Builders of laser welding cells need a floor-mounted six-axis arm that they can fit into their own cells and sell under their own service terms. It carries a fibre laser head along seams on vehicle frames and moulds, and at other times a heavier tool. The cell stands in weld spatter and dust. Parts are loaded at stations on every side, so no sector round the arm may be out of reach. The laser's fibre and gas hoses must follow the wrist without catching on fixtures. If the control fails, the arm must still come to rest inside its fence. Controller and laser source stand apart and aren't part of this order.

| Need | Target or limit |
|---|---|
| Volume | 300 a year |
| Payload | 50 kg, rated at the tool flange |
| Reach, swing axis to wrist centre | 2.09 m |
| Working sector | all round the base |
| Wrist, with head and fibre on | roll and twist ±300° each, also together; bend ±110° |
| Speed | 160°/s for the three body axes, 230°/s for the wrist |
| Repeatability | ±0.1 mm |
| Mass with head | 650 kg at most |
| Floor space for the foot and its fixed connectors | 700 x 650 mm at most |
| Tool mounting | ISO 9409-1-80-6-M8 |
| Supply | 400 V, three-phase |
| Laser and gases | 1.5 kW by fibre, plug 22 mm across, bend radius 50 mm or more; air at 4 bar, argon at 1 bar |
| Sealing of drives, wrist and plugs | IP65 |
| Runaway of a body axis | stopped mechanically from full speed with 50 kg |
| Works cost, arm and head | €25,000 |

# The design

**1. Full stretch sets the budget**

The shoulder stands 150 mm out from the swing axis. The lower arm is 900 long, and elbow to wrist centre is √(330² + 985²) = 1,039. Together that is 2,089 mm. The flange lies 165 further out, so 50 kg asks 50 x 9.81 x 2.104 = 1,032 N m of the shoulder. With the links and the laser head as well, I estimate 3,098 N m. Every kilogram outboard is judged against that.

A gantry would serve the same circle, but needs beams 4.2 m long each way. A serial arm fits the floor limit.

**2. A bare shoulder**

A counterweight 400 mm behind the shoulder would need 1,032 / (9.81 x 0.4) = 263 kg just for the payload, and would break the mass limit. I take a 3,100 N m cycloidal reducer instead.

**3. The forearm stands above the elbow**

The elbow motor lies along its own axis, where an in-line forearm would have to pass. So the forearm runs 330 mm off that axis, and the wrist motors sit above the elbow drive. The price is a tall housing that sweeps the upper half of the lower arm; the harness must cross below it.

The lower arm stands to one side, which keeps forearm and tool in the swing axis's plane. Its cored section is about 206 x 125 with 12 mm walls. The shoulder's peak of 7,750 N m gives about 20 MPa of bending there (7,750,000 / 391,000 mm³). A runaway into its stop asks 250 kN x 172 mm, so up to 110 MPa (estimate).

**4. Torque, axis by axis**

Available torque is motor torque x ratio x 0.8.

| Axis | Load | Available | Rated / peak, N m |
|---|---|---|---|
| Swing | acceleration only | 28.4 x 120 x 0.8 = 2,730 | 1,960 / 4,900 |
| Shoulder | 3,098 (estimate) | 28.4 x 141 x 0.8 = 3,200 | 3,100 / 7,750 |
| Elbow | about 1,300 (estimate) | 14.3 x 137 x 0.8 = 1,567 | 1,560 / 3,900 |
| Roll | 81 from the payload, hand square to forearm | 3.8 x 82 x 0.8 = 249 | 245 / 612 |
| Bend | 50 x 9.81 x 0.165 = 81 from the payload | 3.8 x 81.5 x 0.8 = 248 | 230 / 575 |
| Twist | depends on the tool's offset | 3.8 x 72.8 x 0.8 = 221 | 160 / 400 |

The twist holds 50 kg up to 326 mm off its axis. The reducers' own main bearings carry the links; their tilting-moment ratings must be agreed with the supplier.

**5. No motor at the wrist**

A coaxial twist motor in the hand would push the flange out by its 174 mm. That costs 50 x 9.81 x 0.174 = 85 N m at a shoulder with nothing to spare. So three like motors sit behind the forearm and drive three concentric shafts: 45 mm outside, then 25, then 12.

The outer shaft turns the roll reducer. The others end in mitre pairs, and spur trains run down the two cheeks to the bend and twist reducers. At full twist speed a 75 mm cheek gear turns at 3,780 rpm, or 14.8 m/s, so the gears are case-hardened 16MnCr5 with honed flanks.

Reducers at the joints divide the gear play. The last bend mesh has 0.12 mm on a 64.5 mm radius. Divided by 41, that is 0.02 mm at the nozzle, 492 mm from the bend axis. Three meshes before it add theirs. The swing pair's 0.24 mm on 27.5, divided by 131, gives 0.17 mm there at full stretch.

**6. A metre of fibre in reserve**

The three shafts fill the forearm's middle, so fibre and hoses run outside. A full turn of roll and one of twist wind on π x (168 + 16) + π x (124 + 16) = 1,018 mm, less about 90 of hanging slack. Left as a loose loop, that length would catch on fixtures.

Instead the lines run in one sleeve round a sheave, whose carriage slides 500 mm against a 20 N constant-force reel and pays out 1,000. The sheave bends the sleeve at 55 mm, and its innermost line at 51. A 2 mm wire rope takes the pull. The fibre's gland is split, and its nut passes the 22 mm plug.

**7. Stops that leave no dead sector**

A fixed stop would block the widths of both noses: (32 + 30) / 187 rad = 19°. So the turret's dog pushes a slider 33 mm either way along a T-slot, and meets the stop 0.6° beyond ±180°.

Each body axis ends on plugs of soft 1050-H14 aluminium, squeezed between solid faces. The elbow's peak gives 3,900 / 0.162 = 24 kN, or 71 MPa on the plug's seat, the highest of the three axes. A runaway crushes the plug, which is then replaced.

**8. Links for 300 a year**

The cost aim rules out die-casting tools, and links cut from solid. All links are sand cast and milled only at their seats. Base, turret and lower arm are ductile iron, for stiffness. The castings beyond the elbow drive are A356, because iron would weigh 2.6 times as much where the shoulder has no reserve. One hood casting serves both shoulder and elbow, one type of large motor serves two axes, and one type of small motor three.

The foot is 560 mm square with eight holes for M16, and a connector box juts out at its back.

**9. Power, cable and grease**

All six are 400 V servomotors with brakes and absolute encoders. The harness rises through a steel tube in the swing axis. Clamps about 0.7 m apart share its twist: 180 / 0.7 = 257° a metre, on cable made for 360. Two loops in conduit pass the shoulder and the elbow.

O-rings, lip seals and liquid gasket keep each greased room closed. The backup cells sit behind their own cover, so changing them leaves the plugs alone.

**10. The head**

A copper mirror turns the collimated beam through 90°, so the fibre enters from the side. The cover glass sits in a drawer behind an air jet, and one thumb screw frees it.

**Making**
- Links and hoods: sand cast, milled, bored, painted.
- Shafts, round covers, neck, cartridges: turned, but the two long inner shafts are cut from ground shafting; keyseats milled.
- Spur gears: turned, broached where keyed, hobbed, case-hardened, bores ground, flanks honed.
- Connector plate, battery cover and line bracket: laser cut; the bracket is bent.
- Motor plate, swing dog and slider: milled.
- Head: milled or turned 6061, the lens barrel black anodised; copper nozzle.
- Bought: motors, reducers, mitre gears, bearings, seals, optics, reel.

**Assembly**
1. Put slider, buffers and cable tube into the base; lower on the turret with its reducer and dog.
2. Fit the swing motor and the shoulder drive, then the lower arm with its buffers.
3. Build the elbow drive into its housing; mount it.
4. Build the wrist on a bench and shim the mitre pairs.
5. Slide the wrist's shafts into the forearm; screw wrist to neck from between the cheeks. Add wheels and wrist motors; bolt the forearm on.
6. Fit the take-up and head; lay the lines.
7. Thread the harness; close the covers; grease with the second plug out; set the zeros with pins in the paired holes.

Service: spent swing buffers are driven out through holes behind them; those of the shoulder and the elbow are pulled.

**Check**
- Volume: not shown. 300 a year means 2,700 sand castings, without die-casting tools; the machining hours must be worked out.
- Payload: to be tested. The estimate is 3,098 of 3,100 N m. A load centred 250 mm beyond the flange asks 123 N m more, so it must be derated at full stretch. Any excess in the weighed links must come off the forearm.
- Reach: met, 2.09 m.
- Working sector: met, ±180°.
- Wrist: roll and twist have ±360°, but the take-up is estimated to use 464 of its 500 mm for the winding, and the sleeve's lay is to be tested. At the ±300° asked it uses 379, and the bend's share must be worked out. Bend is met at ±125° at worst, for ±110°; the controller must keep the head off the wrist.
- Speed: met for short moves, at 180°/s or more (limit 160) and 260°/s or more (limit 230). Lifting full load at full shoulder speed takes 3,098 x 3.14 / 0.8 = 12 kW from a 4.5 kW motor, so only for seconds.
- Repeatability: to be tested. The swing pair alone takes 0.17 of the 0.2 mm band, so its backlash must be cut first.
- Mass: 561 kg estimated; to be weighed.
- Floor space: met, 635 x 562 mm over the sockets, of 700 x 650.
- Tool mounting and supply: met, with six M8 on 80 mm round a 50 mm pilot, and 400 V three-phase motors.
- Laser and gases: 51 mm bend radius at the sheave; the loop at the wrist and the gas flows are to be tested. The loop stands 260 mm off the tool's axis and can catch on fixtures, so it must lie closer. The polyamide sleeve must give way to a spatter-proof one.
- IP65: to be tested. The harness's ways are open and drain through the foot.
- Runaway: to be tested in a crash at full speed. Before that, the castings must be checked for 250 kN and leave more room: the shoulder's plug needs an estimated 13 mm of 13.5. The fence must clear the nozzle's 2.58 m circle; the buyer has yet to agree.
- Cost: not costed. Sand castings and shared motors and hoods serve it.
- Other weak spots: with the lower arm more than about 65° back, the swing motor pushes the second cable loop aside, so the loop must be rerouted before release. Heavy places in the base, elbow housing and forearm castings need sectioning in the first pour.

design.py (build123d, millimetres) builds the pieces and their assembly, and ends with product, the parts list, where each made piece names the folder of its shop programs. Its other words: bodies: what moves as one, the first standing still; joins: how the copies of a body hold; joints: a tree, each at 0 in the pose drawn; stops: copies that meet at the end of a range; couples: gears, screws, belts and cables; followers: pushed along until they touch; springs: their two ends; cables: drawn only; order: each copy with the way it comes from, and how far; show: about six seconds of the product at work; stands: false if it is held, hung or bolted down; mounted: what a wall, door or bench holds; pushed: stays until it is moved on; yearly: how many are made in a year; spec: the ratings, loads, sizes and flows of such a product; drives: what moves each axis; tools: tool points with their payload; tolerances: datums, sizes and fits that matter, by piece. Part 1 of 6:

FILE: design.py
"""Six-axis laser welding arm, 50 kg payload, 2.09 m reach."""

import functools
import math
from bisect import bisect
from itertools import accumulate
from types import SimpleNamespace as Sizes
from typing import NamedTuple

from build123d import *


# ------------------------------------------------------------------ axes and pose
SHOULDER_OUT, SHOULDER_UP = 150, 680  # axis 2 from axis 1 and from the floor
LOWER_ARM = 900  # axis 2 to axis 3
ELBOW_OFFSET, FOREARM = 330, 985  # axis 3 to the forearm's line, and along it to the wrist centre
FLANGE_OUT = 165  # wrist centre to the tool flange's face
LEAN, PITCH, BEND = 9, 46, 20  # lower arm back from upright, forearm below level, hand below the forearm


def leaning(forward):
    """The lower arm's frame, so many degrees forward of upright."""
    return Pos(SHOULDER_OUT, 0, SHOULDER_UP) * Rot(0, forward - 90, 0)


# Each link has x along it and y along the shoulder axis.
ARM = leaning(-LEAN)
FORE = Pos((ARM * Pos(LOWER_ARM, 0, 0)).position) * Rot(0, PITCH, 0) * Pos(0, 0, ELBOW_OFFSET)
WRIST = FORE * Pos(FOREARM, 0, 0)
HAND = WRIST * Rot(0, BEND, 0)

# ------------------------------------------------------------------ shop standards
FIT, EASY = 0.04, 0.16  # clearance of a pilot, and of a large milled one or a cover's, off the shaft
TIGHT, SLIDING, PRESS = 0.01, 0.02, 0.04  # interference of a bearing's ring, play of one that floats or of a keyed hub, and interference of what only the press fit holds
RUN = 0.05  # gap between the turning parts of a bought unit
DOWEL_POSITION, FOREARM_POSITION = 0.02, 0.03  # the zone in which the hole of a round dowel lies, and that of the forearm's two, which stand far apart
LEAD_IN = 0.5  # chamfer of seats, pilots and turned edges
STOCK = 3  # on the faces of a casting that are milled
PRINT = 40  # how far a core stands out of its casting
DRAFT = math.tan(math.radians(1.5))
DRILL_POINT = 140
THREAD_PITCH = {3: 0.5, 4: 0.7, 5: 0.8, 6: 1, 8: 1.25, 10: 1.5, 12: 1.75}
TAP_DRILL = {3: 2.5, 4: 3.3, 5: 4.2, 6: 5, 8: 6.8, 10: 8.5, 12: 10.2}
CLEARANCE = {3: 3.4, 4: 4.5, 5: 5.5, 6: 6.6, 8: 9, 10: 11, 12: 13.5}
COUNTERBORE = {4: 8, 5: 9.5, 6: 11, 8: 14, 10: 17, 12: 20}
HEADS = {  # across, high, key
    "ISO4762": {3: (5.5, 3, 2.5), 4: (7, 4, 3), 5: (8.5, 5, 4), 6: (10, 6, 5), 8: (13, 8, 6), 10: (16, 10, 8), 12: (18, 12, 10)},
    "ISO7380": {4: (7.6, 2.2, 2.5), 5: (9.5, 2.75, 3), 6: (10.5, 3.3, 4), 8: (14, 4.4, 5)},
    "ISO10642": {5: (11.2, 3.1, 3)},
    "ISO4026": {4: (0, 0, 2), 5: (0, 0, 2.5), 8: (0, 0, 4), 10: (0, 0, 5)},
}
KEYS = {4: (4, 2.5, 1.8), 5: (5, 3, 2.3), 6: (6, 3.5, 2.8), 8: (7, 4, 3.3), 10: (8, 5, 3.3)}  # DIN 6885 by width: height, depth in shaft, in hub


def up(x, y, z):
    return Plane((x, y, z), (1, 0, 0), (0, 0, 1))


def down(x, y, z):
    return Plane((x, y, z), (1, 0, 0), (0, 0, -1))


def near(x, y, z):
    return Plane((x, y, z), (1, 0, 0), (0, -1, 0))


def far(x, y, z):
    return Plane((x, y, z), (1, 0, 0), (0, 1, 0))


def front(x, y=0, z=0):
    return Plane((x, y, z), (0, 0, 1), (1, 0, 0))


def back(x, y=0, z=0):
    return Plane((x, y, z), (0, 0, 1), (-1, 0, 0))


def polar(r, angle):
    return r * math.cos(math.radians(angle)), r * math.sin(math.radians(angle))


def spun(plane, angle):
    """The plane, turned about its own normal."""
    return Plane(plane.location * Rot(0, 0, angle))


def radial(plane, r, angle, along=0):
    """A plane on a cylinder of radius r about the plane's normal, looking outward."""
    return Plane(plane.location * Rot(0, 0, angle) * Pos(r, 0, along) * Rot(0, 90, 0))


def circle(d, count, start=0, skip=()):
    return [polar(d / 2, start + 360 * k / count) for k in range(count) if k not in skip]


def corners(u, v):
    return [(u, v), (-u, v), (-u, -v), (u, -v)]


# ------------------------------------------------------------------ machined features; a plane's normal points out of the metal
class Holes(NamedTuple):
    """Like holes. With thread, d is the thread's size and thread its depth; sink is a counterbore (across, deep)."""
    plane: Plane
    spots: list
    d: float
    depth: float
    thread: float = 0
    sink: tuple = ()
    cone: float = 0
    reamed: bool = False
    point: float = DRILL_POINT


class Seat(NamedTuple):
    """A round face, cleaned up to clear above the plane and leaving a pilot of island across, with bores (across, deep, is a fit) under it."""
    plane: Plane
    face: float
    bores: tuple = ()
    clear: float = 8
    island: float = 0


class Flat(NamedTuple):
    """A milled face; with corner, a pocket or slot whose corners have that radius."""
    plane: Plane
    length: float
    width: float
    clear: float = 8
    corner: float = 0


class Undercut(NamedTuple):
    """The wide part of a T-slot, so high above its floor; it runs out into a pocket at each end."""
    plane: Plane
    length: float
    width: float
    high: float


class Bolts(NamedTuple):
    """A pattern of screws that clamp grip of metal; sunk is the depth of their counterbores."""
    spots: list
    d: int
    length: int
    grip: float
    sunk: float = 0
    standard: str = "ISO4762"

    def tapped(self, face, through=0):
        thread = (through or self.length - self.grip) + 2 * THREAD_PITCH[self.d]
        return Holes(face, self.spots, self.d, thread + 2.5 * THREAD_PITCH[self.d], thread)

    def passed(self, face):
        return Holes(face, self.spots, CLEARANCE[self.d], self.sunk + self.grip + 0.5, sink=(COUNTERBORE[self.d], self.sunk) if self.sunk else ())

    def sunk_deep(self, top, joint):
        """Deep counterbores from the top, and the clearance holes from the joint's face."""
        return Holes(top, self.spots, COUNTERBORE[self.d], self.sunk, point=180), Holes(joint, self.spots, CLEARANCE[self.d], self.grip + 0.5)


class Pins(NamedTuple):
    """Dowels that stand half their length in each of two faces; diamond ones only clock a joint that a pilot centres."""
    spots: list
    d: int
    length: int
    diamond: bool = False

    def reamed(self, face, through=0):
        return Holes(face, self.spots, self.d, (through or self.length / 2) + 2, reamed=True)


class Gear(NamedTuple):
    """A spur gear with teeth from z0 to z1; hub, journal and bore are steps (across, from z, to z) behind, before and through them."""
    module: float
    teeth: int
    z0: float
    z1: float
    hub: list
    bore: list
    key: int = 0
    screw: int = 0
    screw_at: float = 0
    journal: tuple = ()
    backlash: float = 0.06


def keyseat(r, z, width, length):
    """A DIN 6885 keyseat on the +x side of a shaft along z."""
    return Flat(Plane((r - KEYS[width][1], 0, z), (0, 0, 1), (1, 0, 0)), length, width, KEYS[width][1] + 1, width / 2)


def set_screw_hole(bore, outside, z, d, angle=90):
    """A tapped hole in the side of a hub along z."""
    wall = (outside - bore) / 2
    return Holes(radial(Plane.XY, outside / 2, angle, z), [(0, 0)], d, wall + 5 * THREAD_PITCH[d], wall + 2.5 * THREAD_PITCH[d])


def grease_port(plane, d, depth):
    """A tapped hole for a plug, and the passage that goes on from its floor."""
    return Holes(plane, [(0, 0)], d, 18, 14), Holes(plane.offset(-18), [(0, 0)], 8, depth - 18)


def plug_hole(plane, depth):
    """A hole that is drilled through into a greased room, and tapped for a plug."""
    return Holes(plane, [(0, 0)], PLUG_D, depth, 13, point=118)


def fitting_hole(plane):
    """A blind M6 for the user's clips and brackets."""
    return Holes(plane, [(0, 0)], 6, 11, 8)


def boss_behind(holes, wall=7):
    """The metal that keeps tapped holes blind where a casting's wall is thinner than they are deep."""
    return [rod(Plane(holes.plane.location * Pos(u, v)), holes.d + 2 * wall, -holes.depth - wall, 0) for u, v in holes.spots]


def zero_hole(plane, depth=8):
    """Each axis has two, one in each link: it stands at its zero when a gauge lines up the pins in them."""
    return Holes(plane, [(0, 0)], 6, depth, reamed=True, point=118)


def revolved(points, plane=Plane.XY):
    """The solid that a half section (r, z) sweeps about the plane's normal."""
    points = [p for p, q in zip(points, points[1:] + points[:1]) if p != q]
    return plane.location * Solid.revolve(Face(Wire.make_polygon([(r, 0, z) for r, z in points])), 360, Axis.Z)


def rod(plane, d, z0, z1):
    return Solid.make_cylinder(d / 2, abs(z1 - z0), plane.offset(min(z0, z1)))


def hull(*discs):
    """The outline that a band takes round discs (u, v, r), given anticlockwise."""
    ways = [math.atan2(b[1] - a[1], b[0] - a[0]) - math.acos((a[2] - b[2]) / math.dist(a[:2], b[:2])) for a, b in zip(discs, discs[1:] + discs[:1])]
    on = lambda disc, t: (disc[0] + disc[2] * math.cos(t), disc[1] + disc[2] * math.sin(t), 0)
    edges = []
    for k, disc in enumerate(discs):
        t0, t1 = ways[k - 1], ways[k]
        edges += [Edge.make_three_point_arc(on(disc, t0), on(disc, t0 + (t1 - t0) % math.tau / 2), on(disc, t1)), Edge.make_line(on(disc, t1), on(discs[(k + 1) % len(discs)], t1))]
    return Wire(edges)


def grown(discs, by):
    return [(u, v, r + by) for u, v, r in discs]


def oblong(length, width, r, u=0, v=0):
    return [(u + a, v + b, r) for a, b in corners(length / 2 - r, width / 2 - r)]


def slab(plane, *sections, ruled=True):
    """A solid through outlines (height above the plane, discs)."""
    return Solid.make_loft([plane.offset(h).location * hull(*discs) for h, discs in sections], ruled)


def prism(plane, discs, z0, z1):
    return Solid.extrude(Face(plane.offset(z0).location * hull(*discs)), plane.z_dir * (z1 - z0))


def drawn(discs, y0, y1):
    """A block along y whose side outline shrinks by the draft on each side of y = 0."""
    return slab(near(0, 0, 0), *((-y, grown(discs, -DRAFT * abs(y))) for y in sorted({y0, y1, min(max(y0, 0), y1)})))


def ridged(discs):
    """An oblong whose long sides lean in by the draft from u = 0."""
    (u, v, r), *_ = discs
    return [discs[0], (0, v + DRAFT * u, r), *discs[1:3], (0, -v - DRAFT * u, r), discs[3]]


def removed(cut):
    """The solids that a feature takes away."""
    if isinstance(cut, Undercut):
        return removed(Flat(*cut))
    if isinstance(cut, Flat):
        length, width, r = cut.length, cut.width, cut.corner
        if not r:
            return [cut.plane.location * Solid.make_box(length, width, cut.clear, Plane((-length / 2, -width / 2, 0)))]
        return [prism(cut.plane, [(length / 2 - r, 0, r), (r - length / 2, 0, r)] if width == 2 * r else oblong(length, width, r), 0, cut.clear)]
    if isinstance(cut, Seat):
        if cut.island:
            return [revolved([(cut.island / 2, 0), (cut.face / 2, 0), (cut.face / 2, cut.clear), (cut.island / 2 - LEAD_IN, cut.clear), (cut.island / 2, cut.clear - LEAD_IN)], cut.plane)]
        points, z = [(0, cut.clear), (cut.face / 2, cut.clear), (cut.face / 2, 0)] if cut.face else [(0, 0)], 0
        for d, depth, fit in cut.bores:
            points += [(d / 2 + LEAD_IN, z), (d / 2, z - LEAD_IN), (d / 2, -depth)] if fit else [(d / 2, z), (d / 2, -depth)]
            z = -depth
        return [revolved(points + [(0, z)], cut.plane)]
    r, above = (TAP_DRILL[cut.d] if cut.thread else cut.d) / 2, 0.5
    points = [(0, above), (cut.d / 2, above)]
    if cut.sink:
        points = [(0, above), (cut.sink[0] / 2, above), (cut.sink[0] / 2, -cut.sink[1]), (cut.d / 2, -cut.sink[1])]
    if cut.cone:
        points = [(0, above), (cut.cone / 2 + above, above), (cut.d / 2, (cut.d - cut.cone) / 2)]
    if cut.thread:
        points += [(cut.d / 2, -cut.thread), (r, -cut.thread)]
    hole = revolved(points + [(r, -cut.depth), (0, -cut.depth - r / math.tan(math.radians(cut.point / 2)))])
    return [cut.plane.location * Pos(u, v) * hole for u, v in cut.spots]


def machine(cuts):
    """Takes the features out of the part that is being built, one by one in the order given, each pattern of holes at once."""
    for cut in cuts:
        add(removed(cut), mode=Mode.SUBTRACT)


def stepped(outside, inside=()):
    """Half section of a turned piece from its steps (across, from z, to z), with the outer corners broken. A step with two diameters is a cone."""
    ends = lambda steps: [(d / 2, z) for *ds, z0, z1 in steps for d, z in ((ds[0], z0), (ds[-1], z1))]
    points = ends(outside) + ends(inside or [(0, outside[0][-2], outside[-1][-1])])[::-1]
    points = [p for p, q in zip(points, points[1:] + points[:1]) if p != q]
    section = []
    for a, b, c in zip(points[-1:] + points, points, points[1:] + points[:1]):
        before, after = math.dist(a, b), math.dist(b, c)
        u, v = ((b[0] - a[0]) / before, (b[1] - a[1]) / before), ((c[0] - b[0]) / after, (c[1] - b[1]) / after)
        if b[0] and u[0] * v[1] - u[1] * v[0] > 0.9 and min(before, after) >= 3 * LEAD_IN:
            section += [(b[0] - u[0] * LEAD_IN, b[1] - u[1] * LEAD_IN), (b[0] + v[0] * LEAD_IN, b[1] + v[1] * LEAD_IN)]
        else:
            section.append(b)
    return section


def turn(section, plane=Plane.XY, rounds=0, sharp=(), mode=Mode.ADD):
    """Revolves a half section (r, z) about the plane's normal, into the part that is being built; its corners are rounded, but for those at the heights in sharp."""
    with BuildSketch() as half:
        add(Face(Wire.make_polygon([(r, z, 0) for r, z in section])))
        if rounds:
            fillet([v for v in half.vertices() if v.X > 0 and round(v.Y, 3) not in sharp], rounds)
    revolve((plane.location * Plane.XZ.location * half.sketch).faces(), Axis(plane.origin, plane.z_dir), mode=mode)


def keyway(bore, width, z0, z1):
    """Cuts a DIN 6885 keyway on the +x side of a bore along z."""
    add(Solid.make_box(bore / 2 + KEYS[width][2], width, z1 - z0, Plane((0, -width / 2, z0))), mode=Mode.SUBTRACT)


# ------------------------------------------------------------------ flowing bodies
def section(x, y0, y1, z0, z1, n):
    """The outline across X at x, widest at z = 0 and drafted from there. n: 2 an ellipse, 3 full, 6 nearly square."""
    y, half, edges = (y0 + y1) / 2, (y1 - y0) / 2, []
    for high in (z1, z0):
        lean = DRAFT * abs(high) * min(n - 2, 1)
        turns = [k * math.pi / 400 for k in range(401)]
        rise = [abs(math.sin(t)) ** (2 / n) if 0 < k < 400 else 0 for k, t in enumerate(turns)]
        fine = [Vector(x, y + (half - lean * r) * math.copysign(abs(math.cos(t)) ** (2 / n), math.cos(t)), high * r) for t, r in zip(turns, rise)]
        run = [0, *accumulate((b - a).length for a, b in zip(fine, fine[1:]))]
        spots = [(bisect(run, s := run[-1] * k / 16) - 1, s) for k in range(1, 16)]
        points = [fine[0], *(fine[i] + (fine[i + 1] - fine[i]) * ((s - run[i]) / (run[i + 1] - run[i])) for i, s in spots), fine[-1]]
        ways = [Vector(0, -lean, way * high).normalized() * (run[-1] / 16) for way in (1, -1)]
        edges.append(Edge.make_spline(points, ways, parameters=list(range(17)), scale=False))
    return Wire(edges)


def even(rows, count):
    """Rows at even steps along x, on curves that pass through the given ones and never overshoot them."""
    steps = [b[0] - a[0] for a, b in zip(rows, rows[1:])]
    rates = [[(v - u) / h for u, v in zip(a, b)] for a, b, h in zip(rows, rows[1:], steps)]
    slopes = [rates[0], *([2 * p * q / (p + q) if p * q > 0 else 0 for p, q in zip(a, b)] for a, b in zip(rates, rates[1:])), rates[-1]]
    out = []
    for i in range(count):
        s, k = i * sum(steps) / (count - 1), 0
        while k < len(steps) - 1 and s > steps[k]:
            s, k = s - steps[k], k + 1
        t, h = s / steps[k], steps[k]
        out.append([(1 + 2 * t) * (1 - t) ** 2 * a + t * (1 - t) ** 2 * h * p + t * t * (3 - 2 * t) * b + t * t * (t - 1) * h * q for a, b, p, q in zip(rows[k], rows[k + 1], slopes[k], slopes[k + 1])])
    return out


def body(rows, wall=0, count=14):
    """A smooth solid along X through rows (x, y0, y1, z0, z1, n); with wall, the room inside it."""
    return Solid.make_loft([section(x, y0 + wall, y1 - wall, z0 + wall, z1 - wall, n) for x, y0, y1, z0, z1, n in even(rows, count)])


def wedge(x0, x1, y0, y1, high, spread=0):
    """A block whose sides lean out from z = 0 by the draft: what stands between two cheeks of a casting."""
    outline = lambda z: Wire.make_polygon([(x, y, z) for x, y in ((x0 - spread * abs(z), y0 - DRAFT * abs(z)), (x1, y0 - DRAFT * abs(z)), (x1, y1 + DRAFT * abs(z)), (x0 - spread * abs(z), y1 + DRAFT * abs(z)))])
    return Solid.make_loft([outline(-high), outline(0), outline(high)], True)


def gabled(x0, x1, half, high):
    """A block whose sides, at y = ±half, lean in from z = 0 by the draft."""
    side = [(half - DRAFT * abs(z), z) for z in (-high, 0, high)]
    return Solid.extrude(Face(Wire.make_polygon([(x0, y, z) for y, z in side] + [(x0, -y, z) for y, z in side[::-1]])), (x1 - x0, 0, 0))


# ------------------------------------------------------------------ teeth
def flank(module, teeth, backlash, steps):
    """One involute flank from root to tip: radius, and angle from the tooth's middle."""
    r = module * teeth / 2
    base, root = r * math.cos(math.radians(20)), r - 1.25 * module
    involute = lambda q: math.tan(a := math.acos(min(base / q, 1))) - a
    low = max(base, root)
    radii = [root] * (low > root) + [low + (r + module - low) * k / steps for k in range(steps + 1)]
    return [(q, (math.pi * module / 2 - backlash) / (2 * r) + involute(r) - involute(q)) for q in radii]


BACKLASH = 0.12


def spur(module, teeth, z, backlash=BACKLASH):
    """The face of a spur gear at height z, with a tooth on +x."""
    side, edges = flank(module, teeth, backlash, 4), []
    at = lambda q, t: (q * math.cos(t), q * math.sin(t), z)
    for k in range(teeth):
        t, pitch = math.tau * k / teeth, math.tau / teeth
        rising, falling = [at(q, t - a) for q, a in side], [at(q, t + a) for q, a in side[::-1]]
        edges += [Edge.make_spline(rising[-5:]), Edge.make_three_point_arc(rising[-1], at(side[-1][0], t), falling[0]), Edge.make_spline(falling[:5])]
        edges += [Edge.make_line(*rising[:2]), Edge.make_line(*falling[-2:])] * (len(side) > 5)
        edges.append(Edge.make_three_point_arc(falling[-1], at(side[0][0], t + pitch / 2), at(side[0][0], t + pitch - side[0][1])))
    return Face(Wire.combine(edges)[0])


def centres(module, *teeth):
    return module * sum(teeth) / 2


def meshed(teeth, mate, toward):
    """The angle at which a gear meshes with a mate of so many teeth that has a tooth on +x; it lies toward this angle from the mate."""
    return toward + 180 + (180 + toward * mate) / teeth


# ------------------------------------------------------------------ servomotors, with brake and absolute encoder
# All are wound for 4500 rpm on 400 V (1.3 N m/A at most), and give 2.5 times their rated torque for the seconds of a move.
# side: square flange; corner: across its clipped corners; rear: where stator, brake and encoder end behind the flange's face; face_ring: the O-ring in that face
# core: stator and rotor across, and the magnets' ends, where they fill more of the frame than usual
# Each motor's nose is a wall of a greased room, so all are ordered with the shaft seal: it keeps the grease from the windings, the dry brake and the encoder.
LARGE_MOTOR = Sizes(side=180, corner=226, spigot=114.3, shaft=35, out=55, key=10, rear=(125, 168, 200), brake=150, encoder=90, bolts=Bolts(circle(200, 4, 45), 12, 35, 18),
                    face_ring=(120, 2), seal=Sizes(d=35, outside=52, wide=7), core=(168, 120, -107, -23),
                    name="AC servomotor 4.5 kW 400 V 22 A, 28.4 N m at 1500 rpm, 71 N m peak, wound for 4500 rpm, shaft seal, 24 V brake, absolute encoder", grams=(5500, 9000, 5200, 3600, 500, 18))
MEDIUM_MOTOR = Sizes(side=130, corner=166, spigot=110, shaft=24, out=50, key=8, rear=(135, 180, 212), brake=116, encoder=80, bolts=Bolts(circle(145, 4, 45), 8, 30, 12),
                     face_ring=(116, 2), seal=Sizes(d=24, outside=40, wide=7),
                     name="AC servomotor 3 kW 400 V 11 A, 14.3 N m at 2000 rpm, 36 N m peak, wound for 4500 rpm, shaft seal, 24 V brake, absolute encoder", grams=(3200, 5600, 3000, 2200, 400, 12))
SMALL_MOTOR = Sizes(side=80, corner=104, spigot=70, shaft=19, out=35, key=6, rear=(110, 146, 174), brake=72, encoder=60, bolts=Bolts(circle(90, 4, 45), 6, 20, 10),
                    face_ring=(72, 1.5), seal=Sizes(d=19, outside=30, wide=7),
                    name="AC servomotor 1.2 kW 400 V 3.2 A, 3.8 N m at 3000 rpm, 9.5 N m peak, wound for 4500 rpm, shaft seal, 24 V brake, absolute encoder", grams=(800, 1600, 850, 650, 200, 7))
MOTOR_SPIGOT, SOCKET_D, SOCKET_OUT, SOCKET_APART = 3, 22, 16, 28

# ------------------------------------------------------------------ cycloidal reducers
# z runs from the output face to the input side. case: its steps; pilot: the step that centres it and carries the O-ring at z = ring; input, hollow: the input's steps; face_ring, pins: the O-ring and the dowels in the output face
SWING_REDUCER = Sizes(ratio=131, carrier=256, length=120, bore=78, case=[(284, 13, 48), (336, 48, 73), (284, 73, 122)], pilot=284, ring=84, cord=3, gear_at=85,
                      bolts=Bolts(circle(310, 12, 15), 12, 100, 79, 4), out=Bolts(circle(200, 12, skip=[0]), 12, 100, 80, 40), input=[(24, -11, 70)], hollow=[],
                      face_ring=(242, 3), name="hollow cycloidal reducer 1960 N m, 131 to 1, with main bearings and seals", grams=(18000, 29000, 900))
SHOULDER_REDUCER = Sizes(ratio=141, carrier=200, length=106, bore=50, case=[(236, 8, 60), (280, 60, 98), (236, 98, 110)], pilot=236, ring=104, cord=3,
                         bolts=Bolts(circle(258, 16, 11.25), 10, 45, 27, 11), out=Bolts(circle(168, 12, 15), 12, 40, 20), input=[(50, 20, 122)], hollow=[(0, 20, 72), (35, 72, 122)], key=10,
                         pins=Pins(circle(168, 2), 12, 24, diamond=True), face_ring=(130, 3), name="cycloidal reducer 3100 N m, 141 to 1, with main bearings and seals", grams=(15500, 22500, 1100))
ELBOW_REDUCER = Sizes(ratio=137, carrier=170, length=86, bore=38, case=[(204, 8, 48), (256, 48, 78), (204, 78, 88)], pilot=204, ring=83, cord=2.5,
                      bolts=Bolts(circle(230, 12, 15), 10, 40, 19, 11), out=Bolts(circle(140, 12, 15), 10, 45, 28), input=[(38, 15, 102)], hollow=[(0, 15, 57), (24, 57, 102)], key=8,
                      pins=Pins(circle(140, 2), 12, 24, diamond=True), face_ring=(100, 3), name="cycloidal reducer 1570 N m, 137 to 1, with main bearings and seals", grams=(9500, 12500, 550))
ROLL_REDUCER = Sizes(ratio=41, carrier=120, length=78, bore=54, case=[(150, 6, 30), (180, 30, 50), (146, 50, 80)], pilot=146, ring=58, cord=2,
                     bolts=Bolts(circle(165, 12, 15), 6, 35, 20), out=Bolts(circle(92, 8, 22.5), 8, 30, 16), input=[(54, 6, 92)], hollow=[(29, 6, 62), (40, 62, 92)], key=6,
                     face_ring=(), name="hollow cycloidal reducer 265 N m, 41 to 1, with main bearings and seals", grams=(4000, 3900, 700))
BEND_REDUCER = Sizes(ratio=41, carrier=84, length=46, bore=24, case=[(104, 4, 42), (124, 42, 50)], pilot=104, ring=35, cord=2,
                     bolts=Bolts(circle(114, 12, skip=[0, 6]), 5, 20, 8), out=Bolts(circle(62, 8, skip=[0, 4]), 10, 50, 35, 11), input=[(24, 4, 48), (20, 48, 66.5)], hollow=[],
                     pins=Pins(circle(62, 2), 8, 16, diamond=True), face_ring=(), name="cycloidal reducer 245 N m, 41 to 1, with main bearings and seals", grams=(1200, 1600, 130))
TWIST_REDUCER = Sizes(ratio=63, carrier=90, length=50, bore=24, case=[(124, 4, 24), (100, 24, 52)], pilot=100, ring=31, cord=2,
                      bolts=Bolts(circle(112, 8, 22.5), 5, 25, 14, 6), out=Bolts(circle(72, 6, skip=[0]), 8, 25, 11, 9), input=[(24, 8, 53)], hollow=[(0, 8, 31), (12, 31, 53)], key=4,
                      pins=Pins([(19, 0)], 5, 12, diamond=True), face_ring=(), name="cycloidal reducer 165 N m, 63 to 1, with main bearings and seals", grams=(1200, 2000, 130))
BEND_CASE_PINS = Pins(circle(114, 2), 5, 12, diamond=True)

# ------------------------------------------------------------------ end stops of axes 1 to 3
# Just beyond the controller's range a buffer of soft aluminium is squeezed along its axis, between flat faces of solid metal. It bears twice its drive's peak torque unharmed.
# A harder hit upsets it at about 125 MPa, and it is then renewed. The stretched arm with 50 kg, at full speed, asks:
#   swing 2.9 kJ, 28 mm, 165 kN at the last; shoulder 2.6 kJ, 13 mm, 250 kN; elbow 0.7 kJ, 10 mm, 90 kN
SHOULDER_BACK, SHOULDER_FORWARD, ELBOW_RANGE = 105, 140, (-262, 28)
OVERRUN, CRUSH = 0.5, 4.5  # degrees from the range's end to the buffer, and those that the castings leave free beyond it
SWING_BUFFER, SHOULDER_BUFFER, ELBOW_BUFFER = Sizes(d=25, long=50), Sizes(d=40, long=36), Sizes(d=24, long=26)
BUFFER_SPIGOT = Sizes(d=10, long=12)  # pressed in; it only keeps the buffer in its place

# Axes 2 and 3: a dog, cast on the lower arm's inner side, has a buffer on each of its two faces. at: from the axis; x, y: the buffers' line; faces: their z; top: the dog's y
SHOULDER_DOG = Sizes(at=172, x=172, y=-30, faces=(-45, 25), wide=48, top=-6, corner=7.5, buffer=SHOULDER_BUFFER)
ELBOW_DOG = Sizes(at=162, x=LOWER_ARM - 162, y=-112, faces=(-18, 18), wide=34, top=-99, corner=5, buffer=ELBOW_BUFFER)
DOG_ROOM = Sizes(beside=7, long=30)  # what is milled away before a dog's or a lug's face


def buffer_seats(dog):
    return [down(dog.x, dog.y, dog.faces[0]), up(dog.x, dog.y, dog.faces[1])]


def dog_cuts(dog):
    """Its two faces, and the hole for the buffers' spigots."""
    floor, (low, high) = dog.y - dog.buffer.d / 2 - 0.5, dog.faces
    return [*(Flat(far(dog.x, floor, z), dog.wide + 2 * DOG_ROOM.beside, DOG_ROOM.long, dog.top - floor + 2, dog.corner) for z in (low - DOG_ROOM.long / 2, high + DOG_ROOM.long / 2)),
            Holes(buffer_seats(dog)[1], [(0, 0)], BUFFER_SPIGOT.d, high - low + 5, reamed=True)]


def lug_face(dog, arm, end):
    """Where a buffer's tip lies with the lower arm in this frame: at y = 0, with x along the arm and the normal toward the dog."""
    tip = dog.faces[end] + (2 * end - 1) * dog.buffer.long
    return Plane(arm * (up, down)[end](dog.x, 0, tip).location)


def lug_discs(face, *spots, r=6):
    """Discs of a side outline, from their places along a lug's face and behind it."""
    return [(p.X, p.Z, r) for p in (face.from_local_coords((u, 0, -depth)) for u, depth in spots)]


def lug_cut(dog, face, floor, clear, long=DOG_ROOM.long):
    """The pocket whose wall is a lug's face."""
    return Flat(Plane(face.offset(long / 2).origin + (0, floor, 0), face.x_dir, (0, -1, 0)), dog.wide + 2 * DOG_ROOM.beside, long, clear, dog.corner)


# Axis 1: a steel dog under the turret's skirt pushes a slider along a T-slot in the base, up to the buffer at its end, so that both ends of a whole turn are reached.
SWING_STOP_AT, SKIRT_LOW = 187, 390
SWING_DOG = Sizes(long=110, wide=34, corner=8, foot=25, nose=32, high=42, bolts=Bolts([(40, -3), (-40, -3)], 12, 30, 12, 13), pins=Pins([(19, 0), (-19, 0)], 16, 32))  # the dowels take the blow; it stands square to the shoulder
SLIDER = Sizes(long=64, wide=39, corner=8, foot=17.5, neck=25, shoulder=38, nose=30, high=57, play=1, travel=33, lies=-10)
CHANNEL = Sizes(floor=306, top=344, lips=48, end=SLIDER.travel + SLIDER.long / 2 + SWING_BUFFER.long, corner=7.5, buffer_up=330, wall=17)  # an open pocket at each end lets the slider in and the buffer swell
SLIDER_RANGE = [end * SLIDER.travel - SLIDER.lies for end in (-1, 1)]
SLIDER_WAY, SWING_DOG_SEAT = up(0, SWING_STOP_AT, CHANNEL.floor), down(0, -SWING_STOP_AT, SKIRT_LOW)
CHANNEL_ENDS = [side(way * CHANNEL.end, SWING_STOP_AT, CHANNEL.buffer_up) for side, way in ((front, -1), (back, 1))]
CHANNEL_POCKET, CHANNEL_DEEP = (CHANNEL.lips + CHANNEL.end) / 2, CHANNEL.top - CHANNEL.floor
CHANNEL_CUTS = [*(Flat(up(way * CHANNEL_POCKET, SWING_STOP_AT, CHANNEL.floor), CHANNEL.end - CHANNEL.lips, SLIDER.wide + SLIDER.play, CHANNEL_DEEP + 2, CHANNEL.corner) for way in (-1, 1)),
                Flat(SLIDER_WAY, 2 * CHANNEL_POCKET, SLIDER.neck + SLIDER.play, CHANNEL_DEEP + 2, 10), Undercut(SLIDER_WAY, 2 * CHANNEL_POCKET, SLIDER.wide + SLIDER.play, SLIDER.foot + SLIDER.play / 2)]
CHANNEL_HOLES = [Holes(Plane(end.offset(-CHANNEL.wall).origin, end.x_dir, -end.z_dir), [(0, 0)], BUFFER_SPIGOT.d, CHANNEL.wall + 3, reamed=True) for end in CHANNEL_ENDS]  # a spent buffer is driven out through them
CHANNEL_BOSS = [(way * (CHANNEL.end + CHANNEL.wall - r), SWING_STOP_AT + side * (36 - r), r) for way, side, r in ((1, 1, 30), (-1, 1, 30), (-1, -1, 14), (1, -1, 14))]
SWING_DOG_CUTS = [*(Flat(up(way * (SWING_DOG.nose / 2 + 25), 0, SWING_DOG.foot), 50, SWING_DOG.wide + 24, SWING_DOG.high - SWING_DOG.foot + 2, 10) for way in (-1, 1)),
                  SWING_DOG.bolts.passed(up(0, 0, SWING_DOG.foot)), SWING_DOG.pins.reamed(down(0, 0, 0))._replace(d=SWING_DOG.pins.d + TIGHT - PRESS)]  # the m6 dowels are pressed in
STOP_SLIDER_CUTS = [*(Flat(up(way * (SLIDER.nose / 2 + 12), 0, SLIDER.shoulder), 24, SLIDER.wide + 24, SLIDER.high - SLIDER.shoulder + 2, 10) for way in (-1, 1)),
                    *(Flat(up(0, way * (SLIDER.neck / 2 + 12), SLIDER.foot), SLIDER.long + 24, 24, SLIDER.high - SLIDER.foot + 2, 10) for way in (-1, 1))]

# ------------------------------------------------------------------ base
FOOT, FOOT_HIGH, FOOT_CORNER = 560, 32, 60
ANCHORS, ANCHOR_HOLE, ANCHOR_FACE = corners(245, 180) + corners(180, 245), 18, 34  # for M16
BASE_TOP, SUMP, BASE_CEILING = 345, 280, 258
BASE_BELL = [(0, 10), (252, 10), (243, 256), (219, 270), (215, 300), (198, 306), (171, 332), (169, BASE_TOP + STOCK), (0, BASE_TOP + STOCK)]
BASE_ROOM = [(0, -PRINT), (238, -PRINT), (227, 238), (203, 254), (198, 290), (175, 290), (173, BASE_CEILING), (0, BASE_CEILING)]
FOOT_DOWELS, DRIFT_HOLES = corners(258, 140), circle(310, 6)  # to locate the robot on its floor plate, and to drive the reducer out
LUG_ANGLES, LUG_AT, LUG_D, LUG_TOP, LUG_FACE = (45, 135, 225, 315), 225, 44, 300, 34  # bosses for lifting eyes, DIN 580 M12
CONE_HOLES, CONE_SEAT = [polar(186, a) for a in (8, -52, -112)], 312  # spot-faced holes for fittings
BOX_BACK, BOX_WIDE, BOX_HIGH, BOX_WALL = -320, 248, 222, 16  # connector box
# The box has two windows. The connector plate stays on for life; the cells are changed through the battery cover beside it, which carries their board. u is up
PLATE_UP, PLATE_CORNER, PLATE_THICK = 122, 8, 4.76
CONNECTOR_PLATE = Sizes(y=-46, size=(160, 128), window=(124, 110), bolts=Bolts(corners(71, 52) + [(71, 0), (-71, 0)], 6, 16, PLATE_THICK))
BATTERY_COVER = Sizes(y=70, size=(160, 80), window=(124, 62), bolts=Bolts(corners(71, 28), 6, 16, PLATE_THICK))
BOX_PLATES = [(plate, back(BOX_BACK, plate.y, PLATE_UP)) for plate in (CONNECTOR_PLATE, BATTERY_COVER)]
EARTH_FACE, EARTH_BOSS = back(-262, 76, 84), Sizes(d=28, long=30, face=36)  # the base's own earth point, behind the battery cover; its face is masked from the paint
PLUG_D, PLUG_LONG = 10, 10
SWING_ZERO = 160
BASE_DRAIN = radial(Plane.XY, 217, -10, SUMP + 6)

TUBE_D, TUBE_BORE, TUBE_FLANGE, TUBE_PILOT, TUBE_LONG = 70, 62, 100, 20, 192  # cable tube
TUBE_BOLTS, TUBE_RING = Bolts(circle(86, 4, 45), 6, 20, 8), Sizes(z=-9, cord=2)

TUBE_BUSH = Sizes(bore=56, d=63, flange=68, thick=3, long=12)  # lines each end of the tube

# Axis 1 twists the harness over the 0.7 m between a clamp behind the connector plate and one on the turret.
HARNESS_CLAMP = Sizes(bore=52, d=72, bolts=Bolts(circle(86, 2), 6, 25, 14))
CLAMP_POST = Sizes(across=10, long=120, stud=6, stud_long=4.5)

BASE_DOWELS = Holes(down(0, 0, 0), FOOT_DOWELS, 8, FOOT_HIGH + 3, reamed=True)
BASE_DRIFTS = Holes(down(0, 0, BASE_CEILING), DRIFT_HOLES, 9.2, BASE_TOP + STOCK - BASE_CEILING + 1)
BASE_CUTS = [
    Flat(down(BOX_BACK / 2 + FOOT / 4, 0, 0), FOOT / 2 - BOX_BACK + 20, FOOT + 20),
    BASE_DOWELS,
    Holes(up(0, 0, BASE_TOP), SWING_REDUCER.bolts.spots, CLEARANCE[12], BASE_TOP - BASE_CEILING + 1),
    Holes(down(0, 0, BASE_CEILING), SWING_REDUCER.bolts.spots, 24, BASE_TOP - BASE_CEILING - SWING_REDUCER.bolts.grip, point=180),
    Seat(up(0, 0, BASE_TOP), 350, ((SWING_REDUCER.pilot, BASE_TOP - SUMP, True), (TUBE_D, BASE_TOP - BASE_CEILING + 2, True))),
    TUBE_BOLTS.tapped(up(0, 0, SUMP)),
    Holes(up(0, 0, FOOT_HIGH), ANCHORS, ANCHOR_FACE, 2, point=180),
    Holes(down(0, 0, 0), ANCHORS, ANCHOR_HOLE, FOOT_HIGH + 1),
    Holes(up(0, 0, LUG_TOP + 6), [polar(LUG_AT, a) for a in LUG_ANGLES], 12, 38, 32, sink=(LUG_FACE, 6)),
    Holes(up(0, 0, CONE_SEAT + 20), CONE_HOLES, 10, 37, 33, sink=(26, 20)),
    *CHANNEL_CUTS,
    zero_hole(radial(Plane.XY, 170.5, SWING_ZERO, 338)),
    Flat(back(BOX_BACK, 0, BOX_HIGH / 2), BOX_HIGH + 20, BOX_WIDE + 20, 12),
    *(plate.bolts.tapped(face) for plate, face in BOX_PLATES),
    Holes(EARTH_FACE.offset(STOCK), [(0, 0)], 5, 22, 19, sink=(EARTH_BOSS.face, STOCK)),
    *grease_port(BASE_DRAIN, PLUG_D, 80),
]

# ------------------------------------------------------------------ turret
SKIRT_STOCK, CARRIER_TOP, DECK = 2, 418, 470
TURRET_DISC = [(0, SKIRT_LOW - SKIRT_STOCK), (202, SKIRT_LOW - SKIRT_STOCK), (202, 416), (187, 424), (187, 448), (205, 455), (205, DECK - 2), (0, DECK + 6)]
DECK_UNDER, BOLT_RING = 450, (168, 276)  # the disc is hollow inside and outside the ring that takes the carrier's screws
TOOLING_HOLES = [polar(154, a) for a in (90, 230, 280)]  # the turret is screwed to the machine's table through these
SKIRT_HOLLOW, SKIRT_HOLES, SKIRT_HOLES_UP = 344, (-73, -60, -47, -24, -10), 403
SWING_ANGLE, SWING_MODULE, SWING_PINION, SWING_GEAR, SWING_FACE = 160, 2.5, 24, 22, 25
SWING_MOTOR_AT = polar(SWING_REDUCER.gear_at + SWING_MODULE * (SWING_PINION + SWING_GEAR) / 2, SWING_ANGLE)
SWING_PAD, SWING_PAD_TOP, SWING_PAD_LOW, PINION_ROOM = 192, 484, 450, 72
SEAL = Sizes(d=TUBE_D, outside=90, wide=10, top=462)
BARREL, BARREL_ROOM, HOOD_D = 280, 238, 276
ARM_SWEEP = 180  # the pylon's foot keeps so far from the shoulder's axis, under the lower arm
SHOULDER_FACE, SHOULDER_MOTOR, SHOULDER_RIM = -2, 30, 110  # y of the reducer's seat, the motor's seat and the hood's seat
SHOULDER_OUTPUT = SHOULDER_FACE - SHOULDER_REDUCER.case[1][2]
PYLON = {-150: [(40, 455, 10), (96, 452, 10), (84, 461, 10)], -75: [(4, 455, 10), (160, 444, 10), (96, 500, 14)], 0: [(62, 455, 14), (186, 425, 14), (135, 640, 82)],
         60: [(62, 455, 12), (174, 425, 12), (135, 640, 76)], 106: [(64, 455, 10), (152, 425, 10), (130, 640, 64)]}  # side outlines by y
PYLON_POCKETS = {(-40, 20): [(80, 486, 12), (128, 486, 12), (126, 506, 12), (82, 506, 12)], (8, 56): [(80, 486, 12), (168, 486, 12), (166, 506, 12), (82, 506, 12)],
                 (24, SHOULDER_RIM + PRINT): [(88, 486, 12), (138, 486, 12), (150, 530, 12), (92, 530, 12)]}  # by the y that they span; the pylon is solid behind the forward lug
PYLON_WAY, PYLON_HOLE = Sizes(x=142, y=72, d=40), Sizes(y=42, z=505, d=20, x=204, sink=6)
DECK_POSTS, DECK_POST = [(-164, -68), (-132, -74)], Sizes(across=17, long=75, stud=10, stud_long=14, seat=DECK - 3)
DECK_LEDGE, LEDGE_THICK, DECK_DOG = [(-152, -155, 10), (-113, -185, 10), (-98, -150, 10), (-154, -105, 10)], 12, Sizes(x=-29, y=-212, z=436, wide=22, high=54)
# The deck is cut away where the lower arm comes down on it with a buffer crushed: by the arm's lean, the y where the cut starts and the z of the arm's side.
DECK_RELIEFS = {SHOULDER_FORWARD + OVERRUN + CRUSH: (-66, -129), -SHOULDER_BACK - OVERRUN - CRUSH: (-116, 108)}
RELIEF_BACKING = Sizes(at=(152, -76), d=70, low=422)  # fills the disc's hollow under the forward cut
FORWARD_LUG, REAR_LUG = (lug_face(SHOULDER_DOG, leaning(lean), end) for end, lean in enumerate((SHOULDER_FORWARD + OVERRUN, -SHOULDER_BACK - OVERRUN)))
SHOULDER_LUGS = {(-50, 0): lug_discs(FORWARD_LUG, (-24, 3), (-24, 42), (14, 34), (20, 19), (20, 3)),  # side outlines by the y that they span
                 **{(-50, inner): [*lug_discs(REAR_LUG, (-40, 3), (20, 3), (20, 9)), (x, z, 8), (78, 548, 8)] for inner, x, z in ((-24, 48, 484), (-12, 50, 508))}}  # the rear one's root makes room for the harness
SHOULDER_ZERO = 67.5  # behind the upright arm
TURRET_CLAMP = Sizes(x=3, y=55, z=690, pad=102, long=84, high=66, wide=30, bore=52, bolts=Bolts(circle(66, 2, 90), 6, 50, 40, 26))  # on a pad behind the barrel
TURRET_CLAMP_FACE = Plane((TURRET_CLAMP.x + DRAFT * TURRET_CLAMP.y, TURRET_CLAMP.y, TURRET_CLAMP.z), (0, 0, 1), (-1, DRAFT, 0))
HOOD_BOLTS = Bolts(circle(257, 6), 6, 25, 14, 1.5)
SHOULDER_FILL = radial(far(SHOULDER_OUT, 0, SHOULDER_UP), BARREL / 2, 45, 12)
SWING_FILL = back(-229, SWING_MOTOR_AT[1], 468)  # into the pinion's room

TURRET_CUTS = [
    Seat(down(0, 0, SKIRT_LOW), 420, ((SKIRT_HOLLOW, 20, False), (SWING_REDUCER.carrier, CARRIER_TOP - SKIRT_LOW, True), (SEAL.outside, SEAL.top - SKIRT_LOW, True), (SWING_REDUCER.bore, DECK + 8 - SKIRT_LOW, False))),
    Seat(down(*polar(SWING_REDUCER.gear_at, SWING_ANGLE), CARRIER_TOP), 0, ((68, 40, False),)),
    SWING_REDUCER.out.tapped(spun(down(0, 0, CARRIER_TOP), -SWING_ANGLE)),
    Holes(down(0, 0, DECK_UNDER), [(x, -y) for x, y in TOOLING_HOLES], 8, 40),
    Flat(up(*SWING_MOTOR_AT, SWING_PAD_TOP), SWING_PAD + 10, SWING_PAD + 10, 10),
    Seat(up(*SWING_MOTOR_AT, SWING_PAD_TOP), 0, ((LARGE_MOTOR.spigot, 5, True), (PINION_ROOM, 59, False))),
    LARGE_MOTOR.bolts.tapped(up(*SWING_MOTOR_AT, SWING_PAD_TOP)),
    Seat(near(SHOULDER_OUT, SHOULDER_FACE, SHOULDER_UP), BARREL + 8, ((SHOULDER_REDUCER.pilot, 14, True),), 60),
    SHOULDER_REDUCER.bolts.tapped(near(SHOULDER_OUT, SHOULDER_FACE, SHOULDER_UP)),
    Seat(far(SHOULDER_OUT, SHOULDER_RIM, SHOULDER_UP), BARREL + 8),
    Seat(far(SHOULDER_OUT, SHOULDER_MOTOR, SHOULDER_UP), LARGE_MOTOR.corner + 4, ((LARGE_MOTOR.spigot, 20, True),)),
    LARGE_MOTOR.bolts.tapped(far(SHOULDER_OUT, SHOULDER_MOTOR, SHOULDER_UP), 18),
    HOOD_BOLTS.tapped(far(SHOULDER_OUT, SHOULDER_RIM, SHOULDER_UP)),
    Holes(up(0, 0, DECK + 3), DECK_POSTS, DECK_POST.stud, 31, 27, sink=(22, DECK + 3 - DECK_POST.seat)),
    *grease_port(SWING_FILL, PLUG_D, 64),
    plug_hole(SHOULDER_FILL, 26),
    SWING_DOG.bolts.tapped(SWING_DOG_SEAT),
    SWING_DOG.pins.reamed(SWING_DOG_SEAT),
    *(lug_cut(SHOULDER_DOG, face, SHOULDER_DOG.top + 2, 70, long) for face, long in ((FORWARD_LUG, 56), (REAR_LUG, DOG_ROOM.long))),
    TURRET_CLAMP.bolts.tapped(TURRET_CLAMP_FACE),
    zero_hole(radial(Plane.XY, 202, SWING_ZERO, SKIRT_HOLES_UP)),
    zero_hole(radial(far(SHOULDER_OUT, 0, SHOULDER_UP), BARREL / 2, 270 - SHOULDER_ZERO, 12)),
    Holes(front(PYLON_HOLE.x, PYLON_HOLE.y, PYLON_HOLE.z), [(0, 0)], PYLON_HOLE.d, 56, sink=(30, PYLON_HOLE.sink)),
    *(Holes(radial(Plane.XY, 202, a, SKIRT_HOLES_UP), [(0, 0)], 8, 16, 12) for a in SKIRT_HOLES),
]

HOOD_OUTSIDE = [(0, -STOCK), (HOOD_D / 2, -STOCK), (HOOD_D / 2 - 1.5, 54), (56, 132), (0, 132)]
HOOD_WALL, HOOD_ROUND, HOOD_NOTCH = 6, 42, 15  # each screw stands in a notch
HOOD_CUTS = [Seat(down(0, 0, 0), HOOD_D + 8), *HOOD_BOLTS.sunk_deep(up(0, 0, HOOD_BOLTS.grip + HOOD_BOLTS.sunk), down(0, 0, 0))]

# ------------------------------------------------------------------ lower arm
ARM_ROWS = [(10, -144, -51, -138, 138, 6), (90, -164, -51, -133, 130, 5.5), (170, -192, -58, -128, 116, 5), (260, -216, -94, -124, 106, 5), (335, -229, -113, -118, 104, 5),
            (500, -238, -113, -98, 108, 5), (640, -239, -118, -92, 116, 5), (740, -238, -128, -102, 124, 5), (830, -238, -139, -120, 127, 5.5), (890, -238, -140, -127, 127, 6)]
ARM_WALL, ARM_PORTS, ARM_PORT = 12, {380: -113, 640: -118}, 56  # y by x of the holes that the core's prints leave in the inner side
BUNG_LONG, BUNG_SQUEEZE = 12, 2  # rubber in a cast hole

# The elbow housing sweeps the inner side beyond x = 400, so the harness is clamped short of that and crosses there.
ARM_CLAMP = Sizes(x=300, seat=-100, z=-6, pad=88, long=70, high=54, wide=30, bore=40, bolts=Bolts(circle(52, 2, 90), 6, 50, 40, 14))
SHOULDER_HUB = Sizes(d=284, outer=-150, inner=-44, recess=226, floor=-120, hole=100, holes=Bolts(circle(256, 10, 18), 8, 16, 4))
ELBOW_HUB = Sizes(d=264, outer=-245, inner=-134, floor=-198, hole=80, output=-178)
PEAR_RIM, PEAR_RECESS = [(LOWER_ARM, 0, 131), (734, 0, 96)], [(LOWER_ARM, 0, 108), (786, 0, 66)]
PEAR_HOLES = Holes(near(0, ELBOW_HUB.outer, 0), [(LOWER_ARM + u, v) for u, v in circle(240, 8, 22.5, skip=[3, 4])] + [(734 + u, v) for u, v in circle(164, 8, skip=[0, 1, 7])], 8, 16, 12)
ARM_HOLES = [*(Holes(near(*spot), [(0, 0)], 8, 22, 19) for spot in ((169, -192, 22), (185, -196, -65), (214, -199, -102))),  # tapped holes for fittings on the outer side
             *(Holes(near(x, y, 0), [(0, 0)], 8, 23, 20, sink=(20, 3)) for x, y in ((335, -230), (415, -235.5), (495, -238.5)))]
PEAR_STEP, PEAR_STEP_TOP = [(734, 0, 80), (660, 0, 72)], -242  # a shallow step below the rim
PLATE_PAD, PLATE_PAD_SPAN = [(210, -200, 7), (246, -209, 7)], (-38, 76)  # a low pad above the shoulder hub: its section, and the z that it spans
PEAR_FLOOR = ELBOW_HUB.floor - 2
PEAR_FLOOR_HOLES, ARM_FRONT_HOLE = Holes(near(0, PEAR_FLOOR, 0), [(771, 45), (746, 0), (771, -45)], 6, 11, 8), Holes(down(545, -200, -95.5), [(0, 0)], 6, 18, 15)
# Each dog goes on inside as a pillar, to the opposite wall.
DOG_PILLARS = [([(SHOULDER_DOG.x - 4, -66, 32), (146, -186, 16)], SHOULDER_DOG.faces), (oblong(ELBOW_DOG.wide, 70, 6, ELBOW_DOG.x, -160), ELBOW_DOG.faces)]
SHOULDER_COVER_BOLTS = Bolts(circle(120, 8, 22.5), 5, 16, 5)

ARM_CUTS = [
    Seat(near(0, SHOULDER_HUB.outer, 0), SHOULDER_HUB.d + 4, ((SHOULDER_HUB.recess, SHOULDER_HUB.floor - SHOULDER_HUB.outer, False), (SHOULDER_HUB.hole, 52, True)), 45),
    SHOULDER_REDUCER.out.passed(near(0, SHOULDER_HUB.floor, 0)),
    SHOULDER_COVER_BOLTS.tapped(near(0, SHOULDER_HUB.floor, 0)),
    SHOULDER_HUB.holes.tapped(near(0, SHOULDER_HUB.outer, 0)),
    Flat(near(LOWER_ARM - 62, ELBOW_HUB.outer, 0), 410, 280, 10),
    Seat(near(LOWER_ARM, ELBOW_HUB.floor, 0), 196, ((ELBOW_HUB.hole, 22, True),)),
    ELBOW_REDUCER.out._replace(grip=ELBOW_HUB.output - ELBOW_HUB.floor).passed(near(LOWER_ARM, ELBOW_HUB.floor, 0)),
    PEAR_HOLES,
    *ARM_HOLES,
    PEAR_FLOOR_HOLES,
    ARM_FRONT_HOLE,
    Seat(far(0, SHOULDER_HUB.inner, 0), SHOULDER_HUB.d + 8, ((244, 50, False), (SHOULDER_REDUCER.carrier, SHOULDER_HUB.inner - SHOULDER_OUTPUT, True)), 10),
    Seat(far(LOWER_ARM, ELBOW_HUB.inner, 0), ELBOW_HUB.d + 8, ((212, 38, False), (ELBOW_REDUCER.carrier, ELBOW_HUB.inner - ELBOW_HUB.output, True)), 12),
    Flat(far(ARM_CLAMP.x, ARM_CLAMP.seat, 0), ARM_CLAMP.wide + 14, ARM_CLAMP.pad + 16, 10, 10),
    ARM_CLAMP.bolts.tapped(far(ARM_CLAMP.x, ARM_CLAMP.seat, ARM_CLAMP.z)),
    SHOULDER_REDUCER.pins.reamed(far(0, SHOULDER_OUTPUT, 0)),
    ELBOW_REDUCER.pins.reamed(far(LOWER_ARM, ELBOW_HUB.output, 0)),
    *dog_cuts(SHOULDER_DOG),
    *dog_cuts(ELBOW_DOG),
    zero_hole(radial(far(0, 0, 0), SHOULDER_HUB.d / 2, -SHOULDER_ZERO, -54)),
    zero_hole(up(LOWER_ARM, -144, ELBOW_HUB.d / 2)),
]

# ------------------------------------------------------------------ elbow housing, in the forearm's frame
ELBOW_FACE = ELBOW_HUB.output + ELBOW_REDUCER.case[1][2]
ELBOW_MOTOR, ELBOW_RIM, HOUSING_FRONT, HOUSING_WALL = -68, 35, 158, 10
COVER_AT, COVER_D, COVER_FACE, COVER_HOLE = (16, 34), 264, -98, 190
COVER_BOLTS = Bolts(circle(216, 10, 18), 6, 20, 6, standard="ISO7380")
HEAD_NEAR = {-95: [(-163, -184, 12), (70, -130, 58), (*COVER_AT, 133), (-153, 128, 12)], 0: [(-163, -184, 15), (70, -130, 61), (*COVER_AT, 136), (-153, 128, 15)]}  # side outlines by y
HEAD_FAR = {0: HEAD_NEAR[0], 32: [(-154, -163, 20), (70, -122, 60), (22, 33, 131), (-136, 104, 22)], 68: [(-140, -150, 28), (72, -114, 58), (32, 28, 119), (-120, 82, 30)],
            97: [(-112, -120, 36), (78, -92, 50), (44, 14, 92), (-88, 48, 36)]}
CHIN = {-92: [(66, -396, 40), (94, -290, 38), (70, -190, 44)], -10: [(148, -452, 42), (158, -266, 48), (102, -178, 50)], 0: [(148, -452, 43), (158, -266, 49), (102, -178, 51)],
        30: [(138, -442, 38), (150, -268, 44), (98, -180, 46)]}
CHIN_PORT = Sizes(x=143, y=32, z=-442, d=50, bore=31, tail=(37, 16))  # the harness enters here
STRUT, STRUT_SPAN = [(-162, -190, 12), (-158, -352, 13)], (-72, 16)
THROAT = oblong(110, 50, 4, -15, -205)  # joins the barrel to the head
STRUT_FOOT = [(-158, -352, 13), (-96, -410, 14)]
NOSE = oblong(252, 196, 60, -2)  # the face that housing, motor plate and forearm share; u is z
MOTOR_PLATE = 12
ROLL_MODULE, ROLL_PINION, ROLL_WHEEL, ROLL_FACE = 2, 21, 42, 14
REAR_MODULE, REAR_PINION, REAR_WHEEL, REAR_FACE, REAR_ANGLE = 2, 32, 37, 10, 144  # the gears of motors 5 and 6
WRIST_MOTORS = [(centres(ROLL_MODULE, ROLL_PINION, ROLL_WHEEL), 0), *(polar(centres(REAR_MODULE, REAR_PINION, REAR_WHEEL), a) for a in (REAR_ANGLE, -REAR_ANGLE))]  # axes 4, 5, 6
MOTOR_WAY = [(88, 27, 20), (-20, 66, 21), (-79, 64, 23), (-79, -64, 23), (-20, -66, 21), (88, -27, 20)]
FOREARM_BOLTS, FOREARM_DOWELS = Bolts([(92, 64), (92, -64), (-113, 52), (-113, -52)], 10, 60, 38), [(116, 0), (-114, 0)]
DOWEL_D, DOWEL_LONG = 8, 32
HEAD_HOLES = [(-150, 24), (-136, -12), (52, -157)]
BROW, BROW_SPAN = [(36, 146, 18), (74, 92, 61), (138, 108, 18)], (36, 58)  # the rib from the crown to the nose
BROW_HOLES = [Holes(radial(near(COVER_AT[0], 0, COVER_AT[1]), 136, a, 9), [(0, 0)], 6, 16, 13) for a in (61, 75)]
CREST_HOLES = [fitting_hole(face) for face in (up(134, -8, 124), up(36, sum(BROW_SPAN) / 2, 163), Plane((102, sum(BROW_SPAN) / 2, 139.5), z_dir=(0.35, 0, 0.94)))]  # on the nose and the rib
CROWN_HOLE, CROWN_SCREW = Plane((-36, 42, 149.2), z_dir=(-0.24, 0.4, 0.88)), Bolts([(0, 0)], 12, 12, 0)  # for a lifting eye; the screw blanks it
LUG_FACES = [lug_face(ELBOW_DOG, Pos(0, 0, -ELBOW_OFFSET) * Rot(0, -turned - PITCH - LEAN - 90, 0) * Pos(-LOWER_ARM, 0), end) for end, turned in enumerate((ELBOW_RANGE[1] + OVERRUN, ELBOW_RANGE[0] - OVERRUN))]
ELBOW_LUG, ELBOW_LUG_TOP = [*lug_discs(LUG_FACES[0], (36, 3), (-14, 3)), *lug_discs(LUG_FACES[1], (-14, 3), (36, 3))], -121  # a buttress on the barrel; the buffers strike its two ends
ELBOW_FILL = radial(near(0, 0, -ELBOW_OFFSET), HOOD_D / 2, 240, 88)

HOUSING_CUTS = [
    Seat(near(0, ELBOW_FACE, -ELBOW_OFFSET), HOOD_D + 8, ((ELBOW_REDUCER.pilot, 12, True),), 24),
    ELBOW_REDUCER.bolts.tapped(near(0, ELBOW_FACE, -ELBOW_OFFSET)),
    Seat(near(COVER_AT[0], COVER_FACE, COVER_AT[1]), COVER_D + 12, ((COVER_HOLE, 22, True),), 24),
    COVER_BOLTS.tapped(near(COVER_AT[0], COVER_FACE, COVER_AT[1])),
    Holes(near(0, -95, 0), HEAD_HOLES, 8, 17, 13),
    Seat(far(0, ELBOW_RIM, -ELBOW_OFFSET), HOOD_D + 6),
    Seat(far(0, ELBOW_MOTOR, -ELBOW_OFFSET), MEDIUM_MOTOR.corner + 6, ((MEDIUM_MOTOR.spigot, 22, True),)),
    MEDIUM_MOTOR.bolts.tapped(far(0, ELBOW_MOTOR, -ELBOW_OFFSET), 20),
    HOOD_BOLTS.tapped(far(0, ELBOW_RIM, -ELBOW_OFFSET)),
    Flat(front(HOUSING_FRONT), 276, 220),
    FOREARM_BOLTS.tapped(front(HOUSING_FRONT)),
    Holes(front(HOUSING_FRONT), FOREARM_DOWELS, DOWEL_D, 13, reamed=True),
    plug_hole(ELBOW_FILL, 40),
    *BROW_HOLES,
    *CREST_HOLES,
    *(lug_cut(ELBOW_DOG, face, ELBOW_DOG.top + 2, 26) for face in LUG_FACES),
    Holes(CROWN_HOLE, [(0, 0)], CROWN_SCREW.d, 29, 24),
    zero_hole(back(1 - HOOD_D / 2, -88, -ELBOW_OFFSET)),  # the forearm stands square to the lower arm
]

# ------------------------------------------------------------------ forearm
FOREARM_BACK = HOUSING_FRONT + MOTOR_PLATE
GEAR_CASE = [(FOREARM_BACK - STOCK, NOSE), (200, NOSE), (226, oblong(232, 196, 72, -6)), (238, oblong(216, 188, 80, -6)), (258, oblong(176, 160, 70, -6))]  # x, outline
GEAR_ROOM = [(*WRIST_MOTORS[0], 33), (-4, 34, 46), (*WRIST_MOTORS[1], 38), (*WRIST_MOTORS[2], 38), (-4, -34, 46)]  # a closed grease bath
FOREARM_ROWS = [(230, -85, 85, -100, 86, 2.9), (330, -86, 86, -100, 86, 2.9), (385, -86, 86, -90, 86, 2.8), (470, -89, 89, -89, 89, 2.3), (510, -92, 92, -92, 92, 2.05)]
FOREARM_WALL, FOREARM_WEB, FOREARM_FRONT = 9, (235, 254), 540
FOREARM_PAD, FOREARM_HOLES = Sizes(x0=250, x1=492, y=91, high=76), [(286, 18), (387, 18), (461, 18)]
ROLL_OUTPUT = FOREARM_FRONT + ROLL_REDUCER.case[1][2]
COLLAR = Sizes(d=194, bore=181, x0=512, x1=600, lip=172, screws_at=526, angles=(0, 60, 120, 180, 240, 300))
OUTER_BEARING = Sizes(d=50, outside=65, wide=7, name="thin section bearing 50 x 65 x 7, radial, sealed, clearance C3, 6.1 kN", grams=(20, 32))
OUTER_BEARING_BOLTS = Bolts(circle(76, 3, 60), 5, 12, 1.2, standard="ISO7380")  # their washers hold its outer ring
PINION_NEEDLE = Sizes(d=30, outside=37, wide=12)  # carries the far end of the roll pinion
ROLL_WALL, ROLL_SEAL = (468, 484), Sizes(d=45, outside=62, wide=8, face=481)  # they keep the roll reducer's grease at its input
WHEEL_SEAL = Sizes(d=ROLL_SEAL.d, outside=60, wide=7, deep=17)  # behind the roll wheel's bearing, packed with grease: it keeps the gear room's grease out of the forearm's hollow
BOLT_POCKET = Sizes(long=74, wide=60, corner=8, inset=10, out=12)
TWIST_PLANE, BEND_PLANE, ROLL_PLANE = FOREARM_BACK + 1, FOREARM_BACK + 13, FOREARM_BACK + 46  # the gears of axes 6, 5 and 4
KEY_PORT = far(BEND_PLANE + REAR_FACE + 7, 100, 0)  # for the set screw of the middle shaft's wheel, and to fill the gear room
FOREARM_PORTS = {down(192, 0, -128): 38, down(491, 0, -93): 26, radial(front(491), 93, -45): 26}  # depths of the gear room's drain and of the roll reducer's two ports
# The head's fibre and hoses come from a balancer over the cell, and join the arm at a bracket on the far pad.
BRACKET_AT, BRACKET_BOLTS = (425, 20), Bolts(circle(50, 2), 8, 16, PLATE_THICK)
BRACKET_FACE = Plane((BRACKET_AT[0], FOREARM_PAD.y - DRAFT * BRACKET_AT[1], -BRACKET_AT[1]), (1, 0, 0), (0, 1, -DRAFT))
FIBRE_GLAND = Sizes(thread=32, across=36, back=11, nut=5)  # it is split; the fibre's plug, 22 across its pins, passes through its one-piece nut and the bracket's hole with its dust cap on
LINE_GLANDS, GLAND_PLAY = {(38, 0): FIBRE_GLAND.thread, (24, -34): 12, (24, 34): 12}, 0.4  # threads by place in the bracket's flange, for fibre, air and gas
